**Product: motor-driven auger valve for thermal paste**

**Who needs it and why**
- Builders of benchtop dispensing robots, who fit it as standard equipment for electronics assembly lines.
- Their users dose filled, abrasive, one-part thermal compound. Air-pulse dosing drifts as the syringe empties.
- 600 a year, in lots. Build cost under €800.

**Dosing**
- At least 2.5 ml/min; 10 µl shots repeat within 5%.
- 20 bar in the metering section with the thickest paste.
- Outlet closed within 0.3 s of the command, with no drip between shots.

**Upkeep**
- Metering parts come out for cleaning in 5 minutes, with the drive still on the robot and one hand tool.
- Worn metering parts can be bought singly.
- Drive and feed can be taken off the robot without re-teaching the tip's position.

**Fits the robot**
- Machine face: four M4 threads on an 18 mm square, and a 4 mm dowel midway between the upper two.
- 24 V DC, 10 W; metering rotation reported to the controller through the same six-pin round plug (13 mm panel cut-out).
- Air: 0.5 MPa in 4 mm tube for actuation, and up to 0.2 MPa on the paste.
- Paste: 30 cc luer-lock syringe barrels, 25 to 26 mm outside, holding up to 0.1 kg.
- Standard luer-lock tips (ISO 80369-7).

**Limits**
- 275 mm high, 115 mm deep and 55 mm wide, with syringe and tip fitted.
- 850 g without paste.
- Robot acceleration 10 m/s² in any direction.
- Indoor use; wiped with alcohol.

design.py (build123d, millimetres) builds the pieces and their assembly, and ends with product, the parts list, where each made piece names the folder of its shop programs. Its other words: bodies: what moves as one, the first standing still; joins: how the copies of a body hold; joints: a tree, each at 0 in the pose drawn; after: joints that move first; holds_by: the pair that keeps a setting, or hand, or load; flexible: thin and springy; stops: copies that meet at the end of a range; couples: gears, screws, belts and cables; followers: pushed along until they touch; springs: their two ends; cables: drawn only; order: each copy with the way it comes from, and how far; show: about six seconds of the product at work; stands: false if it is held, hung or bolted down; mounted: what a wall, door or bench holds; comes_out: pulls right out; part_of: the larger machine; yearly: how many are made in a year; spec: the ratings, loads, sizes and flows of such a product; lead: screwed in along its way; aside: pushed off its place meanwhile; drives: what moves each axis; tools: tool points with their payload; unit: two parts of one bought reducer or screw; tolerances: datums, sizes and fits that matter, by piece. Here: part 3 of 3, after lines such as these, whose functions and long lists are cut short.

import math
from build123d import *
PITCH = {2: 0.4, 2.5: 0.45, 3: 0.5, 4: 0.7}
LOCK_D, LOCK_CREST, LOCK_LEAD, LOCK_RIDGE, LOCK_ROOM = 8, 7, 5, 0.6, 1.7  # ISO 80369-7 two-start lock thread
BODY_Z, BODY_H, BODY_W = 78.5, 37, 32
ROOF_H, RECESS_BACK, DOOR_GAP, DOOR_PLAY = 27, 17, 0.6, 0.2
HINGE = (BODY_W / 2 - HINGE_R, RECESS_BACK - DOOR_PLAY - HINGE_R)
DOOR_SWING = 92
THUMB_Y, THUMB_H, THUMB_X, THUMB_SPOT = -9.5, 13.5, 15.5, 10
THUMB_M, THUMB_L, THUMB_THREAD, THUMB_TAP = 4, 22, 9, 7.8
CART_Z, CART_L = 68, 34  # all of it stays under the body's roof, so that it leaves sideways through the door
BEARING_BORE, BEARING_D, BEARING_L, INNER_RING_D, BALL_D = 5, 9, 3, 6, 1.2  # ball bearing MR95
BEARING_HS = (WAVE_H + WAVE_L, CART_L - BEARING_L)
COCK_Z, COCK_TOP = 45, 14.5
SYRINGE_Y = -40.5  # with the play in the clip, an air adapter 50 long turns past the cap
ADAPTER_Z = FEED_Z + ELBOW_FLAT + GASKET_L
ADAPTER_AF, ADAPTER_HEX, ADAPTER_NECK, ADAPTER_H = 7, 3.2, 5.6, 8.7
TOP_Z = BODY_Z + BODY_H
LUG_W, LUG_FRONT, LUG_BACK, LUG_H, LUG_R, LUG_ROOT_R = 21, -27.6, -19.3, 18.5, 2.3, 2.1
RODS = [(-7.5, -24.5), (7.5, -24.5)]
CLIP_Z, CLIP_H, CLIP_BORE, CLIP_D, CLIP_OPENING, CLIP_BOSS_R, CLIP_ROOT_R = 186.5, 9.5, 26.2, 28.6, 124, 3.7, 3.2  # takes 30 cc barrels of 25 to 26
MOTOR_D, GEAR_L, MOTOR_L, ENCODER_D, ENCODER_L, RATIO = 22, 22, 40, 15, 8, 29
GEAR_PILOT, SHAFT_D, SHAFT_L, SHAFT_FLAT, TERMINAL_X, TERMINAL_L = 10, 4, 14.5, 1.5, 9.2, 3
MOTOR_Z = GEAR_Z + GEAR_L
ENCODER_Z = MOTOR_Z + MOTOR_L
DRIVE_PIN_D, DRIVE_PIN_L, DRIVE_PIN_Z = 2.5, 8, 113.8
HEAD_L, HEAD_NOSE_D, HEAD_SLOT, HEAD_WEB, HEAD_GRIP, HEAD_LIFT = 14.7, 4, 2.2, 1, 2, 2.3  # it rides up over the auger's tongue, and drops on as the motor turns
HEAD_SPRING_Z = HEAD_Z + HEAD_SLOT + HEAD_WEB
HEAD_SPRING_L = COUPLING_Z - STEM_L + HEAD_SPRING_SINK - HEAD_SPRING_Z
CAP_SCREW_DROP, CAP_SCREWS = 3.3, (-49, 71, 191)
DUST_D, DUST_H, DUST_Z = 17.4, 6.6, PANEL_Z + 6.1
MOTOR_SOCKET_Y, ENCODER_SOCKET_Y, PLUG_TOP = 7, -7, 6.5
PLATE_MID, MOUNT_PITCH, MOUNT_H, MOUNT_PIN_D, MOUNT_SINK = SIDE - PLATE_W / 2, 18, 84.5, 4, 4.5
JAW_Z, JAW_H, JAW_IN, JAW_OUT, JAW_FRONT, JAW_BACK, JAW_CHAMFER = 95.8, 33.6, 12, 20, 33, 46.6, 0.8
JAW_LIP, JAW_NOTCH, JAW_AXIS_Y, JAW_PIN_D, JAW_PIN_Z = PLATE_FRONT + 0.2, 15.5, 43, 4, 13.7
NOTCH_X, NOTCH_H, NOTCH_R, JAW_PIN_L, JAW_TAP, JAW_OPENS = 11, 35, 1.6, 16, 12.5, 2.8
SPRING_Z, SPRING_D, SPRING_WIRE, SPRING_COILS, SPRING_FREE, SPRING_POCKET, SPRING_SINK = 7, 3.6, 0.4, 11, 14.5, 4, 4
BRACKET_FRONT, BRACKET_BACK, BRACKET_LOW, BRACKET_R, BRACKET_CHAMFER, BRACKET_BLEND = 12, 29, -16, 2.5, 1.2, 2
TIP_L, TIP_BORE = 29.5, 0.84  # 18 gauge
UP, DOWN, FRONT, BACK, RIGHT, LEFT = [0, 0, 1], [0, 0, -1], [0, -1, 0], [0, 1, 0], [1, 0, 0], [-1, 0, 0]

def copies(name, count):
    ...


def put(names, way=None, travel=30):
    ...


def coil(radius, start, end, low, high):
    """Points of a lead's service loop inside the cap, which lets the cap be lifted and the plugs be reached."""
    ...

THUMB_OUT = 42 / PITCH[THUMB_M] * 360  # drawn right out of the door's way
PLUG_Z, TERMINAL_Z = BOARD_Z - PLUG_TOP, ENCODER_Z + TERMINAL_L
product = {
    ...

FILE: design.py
    "joins": [
        # set with retaining compound on a mandrel that is piloted in the bearing seat; a worn liner is warmed and drifted out through the nose
        ["Liner-1", "Cartridge housing-1", "glue"], ["Drive pin-1", "Drive coupling-1", "press"],
        ["Cup seal-1", "Cartridge housing-1", "press"],  # its outer lip grips the bore, and the seal washer backs it
        *[[ring, "Auger-1", "press"] for ring in copies("Bearing inner ring", 2)],  # a light push on js5, and held against the shoulder by the preload
        ["Hinge pin-1", "Valve body-1", "press"], *[[rod, "Support clamp-1", "press"] for rod in copies("Support rod", 2)],
        ["Support clamp-1", "Motor flange-1", "clamp"],
        ["Outlet nipple-1", "Stopcock body-1", "press"],  # a luer cone, kept seated by its O-ring and the paste's pressure
        ["Tapered tip-1", "Stopcock body-1", "press"], ["Syringe-1", "Inlet adapter-1", "press"],  # luer cones, drawn tight by their lock threads
        ["Sun pinion-1", "Motor rotor-1", "press"], ["Encoder disc-1", "Motor rotor-1", "glue"], ["Encoder-1", "Motor stator-1", "press"],  # as the gearmotor is sold
        *[[pin, "Mounting plate-1", "press"] for pin in copies("Jaw pin", 2)], *[[pin, "Valve body-1", "press"] for pin in copies("Carrier dowel", 2)],
        *[[pin, "Lower bracket-1", "press"] for pin in copies("Bracket dowel", 2) + copies("Holder dowel", 2)],
        ["Filter board-1", "Connector-1", "solder"], ["Motor socket-1", "Filter board-1", "solder"], ["Encoder socket-1", "Filter board-1", "solder"],
        ["Motor plug-1", "Motor socket-1", "press"], ["Encoder plug-1", "Encoder socket-1", "press"],  # GH plugs latch
    ],
    "joints": [
        {"name": "auger", "type": "hinge", "on": "frame", "moves": "auger", "at": [0, 0, CART_Z + (sum(BEARING_HS) + BEARING_L) / 2], "axis": DOWN},
        {"name": "drive head", "type": "slide", "on": "auger", "moves": "drive head", "at": [0, 0, DRIVE_PIN_Z], "axis": UP, "range": [0, HEAD_LIFT]},
        {"name": "motor rotor", "type": "hinge", "on": "frame", "moves": "rotor", "at": [0, 0, MOTOR_Z + MOTOR_L / 2], "axis": DOWN},
        # 0 is shut and 90 open; both stops are inside the actuator
        {"name": "shut-off", "type": "hinge", "on": "frame", "moves": "plug", "at": [0, BRACKET_BACK, COCK_Z], "axis": FRONT, "range": [0, 90]},
        {"name": "door", "type": "hinge", "on": "frame", "moves": "door", "at": [*HINGE, BODY_Z + ROOF_H / 2], "axis": UP, "range": [0, DOOR_SWING],
         "after": {"thumbscrew": THUMB_OUT}, "holds_by": "hand"},  # it swings freely once the thumbscrew is out
        {"name": "thumbscrew", "type": "screw", "on": "frame", "moves": "thumbscrew", "at": [THUMB_X, THUMB_Y, BODY_Z + THUMB_H], "axis": RIGHT, "pitch": PITCH[THUMB_M],
         "range": [0, THUMB_OUT], "comes_out": True},  # free after nine turns, then drawn straight out
        {"name": "clip height", "type": "slide", "on": "frame", "moves": "clip", "at": [*RODS[0], CLIP_Z], "axis": UP, "range": [TOP_Z + LUG_H - CLIP_Z, 0],
         "holds_by": ["Clip set screw-1", "Support rod-1"]},
        # four turns free the dovetail; the screw has no stop, and comes out if it is turned on
        {"name": "jaw screw", "type": "screw", "on": "frame", "moves": "jaw screw", "at": [JAW_OUT, JAW_AXIS_Y, JAW_Z], "axis": RIGHT, "pitch": PITCH[4], "range": [0, JAW_OPENS / PITCH[4] * 360]},
        {"name": "jaw", "type": "slide", "on": "frame", "moves": "jaw", "at": [JAW_IN, JAW_AXIS_Y, JAW_Z], "axis": RIGHT, "range": [0, JAW_OPENS]},
    ],
    "followers": [{"joint": "jaw", "between": ["Clamp jaw-1", "Jaw screw-1"], "toward": 1}],
    "springs": [{"copy": f"Jaw spring-{k + 1}", "from": ["frame", [NOTCH_X - SPRING_SINK, JAW_AXIS_Y, JAW_Z + s * SPRING_Z]], "to": ["jaw", [JAW_IN + SPRING_SINK, JAW_AXIS_Y, JAW_Z + s * SPRING_Z]]}
                for k, s in enumerate((-1, 1))]
    + [{"copy": "Head spring-1", "from": ["drive head", [0, 0, HEAD_SPRING_Z]], "to": ["auger", [0, 0, HEAD_SPRING_Z + HEAD_SPRING_L]]}],
    "stops": [*[{"joint": "drive head", "at": end, "between": ["Drive head-1", "Drive pin-1"]} for end in (0, HEAD_LIFT)],
              {"joint": "door", "at": DOOR_SWING, "between": ["Door-1", "Valve body-1"]},
              {"joint": "clip height", "at": TOP_Z + LUG_H - CLIP_Z, "between": ["Syringe clip-1", "Support clamp-1"]}],
    "couples": [{"follows": "motor rotor", "drive": "auger", "ratio": RATIO, "between": ["Sun pinion-1", "Planet carrier-1"], "unit": True}],
    "drives": [{"joint": "auger", "by": ["Motor stator-1", "Motor rotor-1"], "rated": 0.075, "peak": 0.075, "speed": 2480, "brake": False},  # the controller's 0.42 A limit holds the peak to the rated torque
               {"joint": "shut-off", "by": ["Actuator case-1", "Actuator shaft-1"], "rated": 0.12, "peak": 0.15, "speed": 450, "brake": False}],  # at 0.5 and 0.6 MPa
    "tools": [{"on": "Tapered tip-1", "at": [0, 0, 0], "payload_kg": 0.1}],  # the payload is the paste, which stands in the syringe
    # Rails, all from the controller through the connector and the filter board:
    #   24 V, 0.42 A limit and a slow fuse in the controller: H-bridge -> pins 1, 2 -> motor socket -> red and black lead -> motor terminals
    #   5 V, 20 mA: pins 3, 4 -> encoder socket -> encoder cable; channels A and B return on pins 5, 6
    #   air, 0.5 MPa: 5/2 valve -> two 4 mm tubes -> air fittings -> vane actuator
    #   air, 0.01 to 0.2 MPa: controller -> hose -> adapter and piston in the syringe; these belong to the controller, and are left out
    # The controller runs the auger only while the actuator's opening line has had pressure for 0.3 s, and shuts the stopcock after the reversal.
    # For a change of cartridge it parks the drive head with its slot along x, by the encoder's stored count; the slot shows through the open door, and a jog key sets it anew.
    # The machine's stop button cuts the 24 V rail and vents the syringe, and the 5/2 valve then shuts the stopcock.
    "cables": [
        {"d": 1, "finish": "red plastic", "through": [["frame", [TERMINAL_X, 0, TERMINAL_Z], UP], *coil(10.2, 30, 395, TERMINAL_Z + 6, PLUG_Z - 5.5), ["frame", [0.65, MOTOR_SOCKET_Y, PLUG_Z], UP]]},
        {"d": 1, "finish": "black plastic", "through": [["frame", [-TERMINAL_X, 0, TERMINAL_Z], UP], *coil(8.8, 148, -215, TERMINAL_Z + 6.5, PLUG_Z - 5.5), ["frame", [-0.65, MOTOR_SOCKET_Y, PLUG_Z], UP]]},
        {"d": 1.6, "finish": "grey plastic", "through": [["frame", [0, -6.3, ENCODER_Z + ENCODER_L], [1, 0, 0.3]], *coil(6.3, -45, 560, ENCODER_Z + ENCODER_L + 1.2, PLUG_Z - 7), ["frame", [0, ENCODER_SOCKET_Y, PLUG_Z], UP]]},
        # the dust cap's tether
        {"d": 1.3, "finish": "black rubber", "through": [["frame", [1.7, 1.4, DUST_Z + DUST_H + 0.8], [0.8, 0.6, 0]], ["frame", [9.3, 0.5, DUST_Z + 4]], ["frame", [7, -5.5, DUST_Z - 1]],
                                                          ["frame", [0, -8, DUST_Z - 2]], ["frame", [-7.5, -7, DUST_Z - 2.6]], ["frame", [-11, -9, DUST_Z - 3.6]]]},
    ],
    "order": [
        {"group": "spindle", "steps": [
            put("Auger-1"), put(["Bearing inner ring-1", "Bearing outer ring-1"], DOWN, 40), put(["Bearing inner ring-2", "Bearing outer ring-2"], UP)]},
        {"group": "cartridge", "steps": [
            put("Cartridge housing-1"), put("Liner-1", DOWN), put("Cup seal-1", UP), put("Seal washer-1", UP), put("Wave washer-1", UP), put("@spindle", UP, 50), put("Bearing gland-1", UP),
            put("Port seal-4", FRONT), put("Feed tube-1", FRONT), put("Elbow O-ring-1", FRONT), put("Elbow head-1", FRONT),
            put("Plug seal-1", FRONT), put("Elbow plug screw-1", FRONT), put("Port seal-3", UP), put("Inlet adapter-1", UP)]},
        {"group": "coupling", "steps": [put("Drive coupling-1"), put("Head spring-1", DOWN), put("Drive head-1", DOWN), put("Drive pin-1", FRONT)]},
        {"group": "drive", "steps": [  # motor, encoder and gearhead arrive as one unit
            put(["Motor stator-1", "Motor rotor-1"]), put(["Encoder-1", "Encoder disc-1"], UP), put(["Gearhead housing-1", "Planet carrier-1", "Sun pinion-1"], DOWN),
            put("@coupling", DOWN), put(copies("Coupling set screw, thread lock", 2), RIGHT),
            put("Motor flange-1", DOWN, 40), put(copies("Gearhead screw, thread lock", 3), DOWN, 40)]},
        {"group": "support", "steps": [
            put("Support clamp-1"), put(copies("Support rod", 2), UP), put("Syringe clip-1", UP), put("Clip set screw-1", LEFT)]},
        {"group": "cap", "steps": [
            put("Top cap-1"), put("Connector-1", UP), put("Connector nut-1", DOWN, 40),
            {"group": "board", "steps": [put("Filter board-1"), put(["Motor socket-1", "Encoder socket-1"], DOWN)]}, put("@board", DOWN),
            put(["Motor plug-1", "Encoder plug-1"], DOWN),  # they hang on their leads, and go in with the cap held just over the tube
            put("Dust cap-1", UP)]},
        {"group": "valve", "steps": [
            put("Valve body-1"), put(copies("Carrier dowel", 2), BACK), put("Carrier-1", BACK), put(copies("Carrier screw", 4), BACK),
            put("@drive", UP), put(copies("Flange screw, thread lock", 3), DOWN, 50), put("@support", UP, 100), put("Pinch screw-1", RIGHT), put("Motor tube-1", UP, 90),
            put("@cap", UP), *[put(f"Cap set screw, thread lock-{k + 1}", [math.cos(math.radians(a)), math.sin(math.radians(a)), 0], 10) for k, a in enumerate(CAP_SCREWS)],
            {"put": ["@cartridge"], "path": [[5, 0, 0], [30, -30, 0]], "aside": {"Drive head-1": [0, 0, HEAD_LIFT - 0.1]}},  # as it is changed on the machine, with the slot parked along x, door open and outlet nut dropped
            put("Door-1", RIGHT), put("Hinge pin-1", DOWN, 70), put("Thumbscrew-1", RIGHT),
            put("Outlet O-ring-1", DOWN), put("Outlet nipple-1", DOWN), put("Outlet nut-1", DOWN)]},
        put("Mounting plate-1"), put(copies("Jaw pin", 2), RIGHT), put(copies("Jaw spring", 2), RIGHT),
        {"group": "shut-off", "steps": [
            put("Lower bracket-1"), put(copies("Bracket dowel", 2), BACK), put(copies("Holder dowel", 2), FRONT),
            put(["Actuator case-1", "Actuator shaft-1"], BACK, 40), put(copies("Actuator screw", 3), BACK), put(copies("Port seal", 2), LEFT), put(copies("Air fitting", 2), LEFT),
            put("Plug driver-1", FRONT), put("Driver set screw, thread lock-1", DOWN), put("Stopcock seat-1", FRONT),
            put(["Stopcock body-1", "Stopcock plug-1"], FRONT), put("Stopcock cover-1", FRONT), put(copies("Cover screw", 2), FRONT)]},
        put("@shut-off", FRONT), put(copies("Bracket screw", 2), BACK), put("Clamp jaw-1", RIGHT), put("Jaw screw-1", RIGHT),
        put("@valve", UP, 110),  # pushed down on to the nipple's O-ring before the jaw screw is tightened
        {"put": ["Tapered tip-1"], "path": [[0, 0, -LOCK_LEAD], [0, 0, -20]], "lead": LOCK_LEAD, "at": [0, 0, TIP_L]},
        {"put": ["Syringe-1"], "path": [[0, 0, LOCK_LEAD], [0, 0, 125]], "lead": LOCK_LEAD, "at": [0, SYRINGE_Y, ADAPTER_Z]},
    ],
    "show": [{"move": {"shut-off": 90}, "seconds": 0.6}, {"move": {"auger": 1800}, "seconds": 2, "steady": True}, {"move": {"auger": 1620}, "seconds": 0.4},
             {"move": {"shut-off": 0}, "seconds": 0.6}, {"move": {"thumbscrew": THUMB_OUT}, "seconds": 0.8}, {"move": {"door": 85}, "seconds": 0.8},
             {"move": {"door": 0}, "seconds": 0.6}, {"move": {"thumbscrew": 0}, "seconds": 0.6}],
    "tolerances": {  # the usual seats of a miniature bearing; the outer rings slide under their preload
        "Auger": {"features": [{"at": [BEARING_BORE / 2, 0, h + BEARING_L / 2], "size": "js5"} for h in BEARING_HS]},
        "Cartridge housing": {"features": [{"at": [BEARING_D / 2, 0, BEARING_HS[0] + BEARING_L / 2], "size": "H6"}]}},
    "stands": False,
    "mounted": ["Mounting plate-1"],
    "part_of": "dispensing robot",
    "spec": {
        "grams": 700,
        "size": [None, None, 247], "volts": 24, "watts": 10,
        "loads": [{"in": "Cartridge housing-1", "bar": 20}],  # what the auger raises against the tip in the thickest paste
        "mates": [["Mounting plate-1", f"holes {MOUNT_PITCH}"]],
        "flows": [{"of": "thermal paste", "bar": 2, "in": [0, SYRINGE_Y, ADAPTER_Z + ADAPTER_H], "out": [0, 0, 2], "open": {"shut-off": 90}, "shut": {"shut-off": 0}, "bore": 0.8}],
    },
}
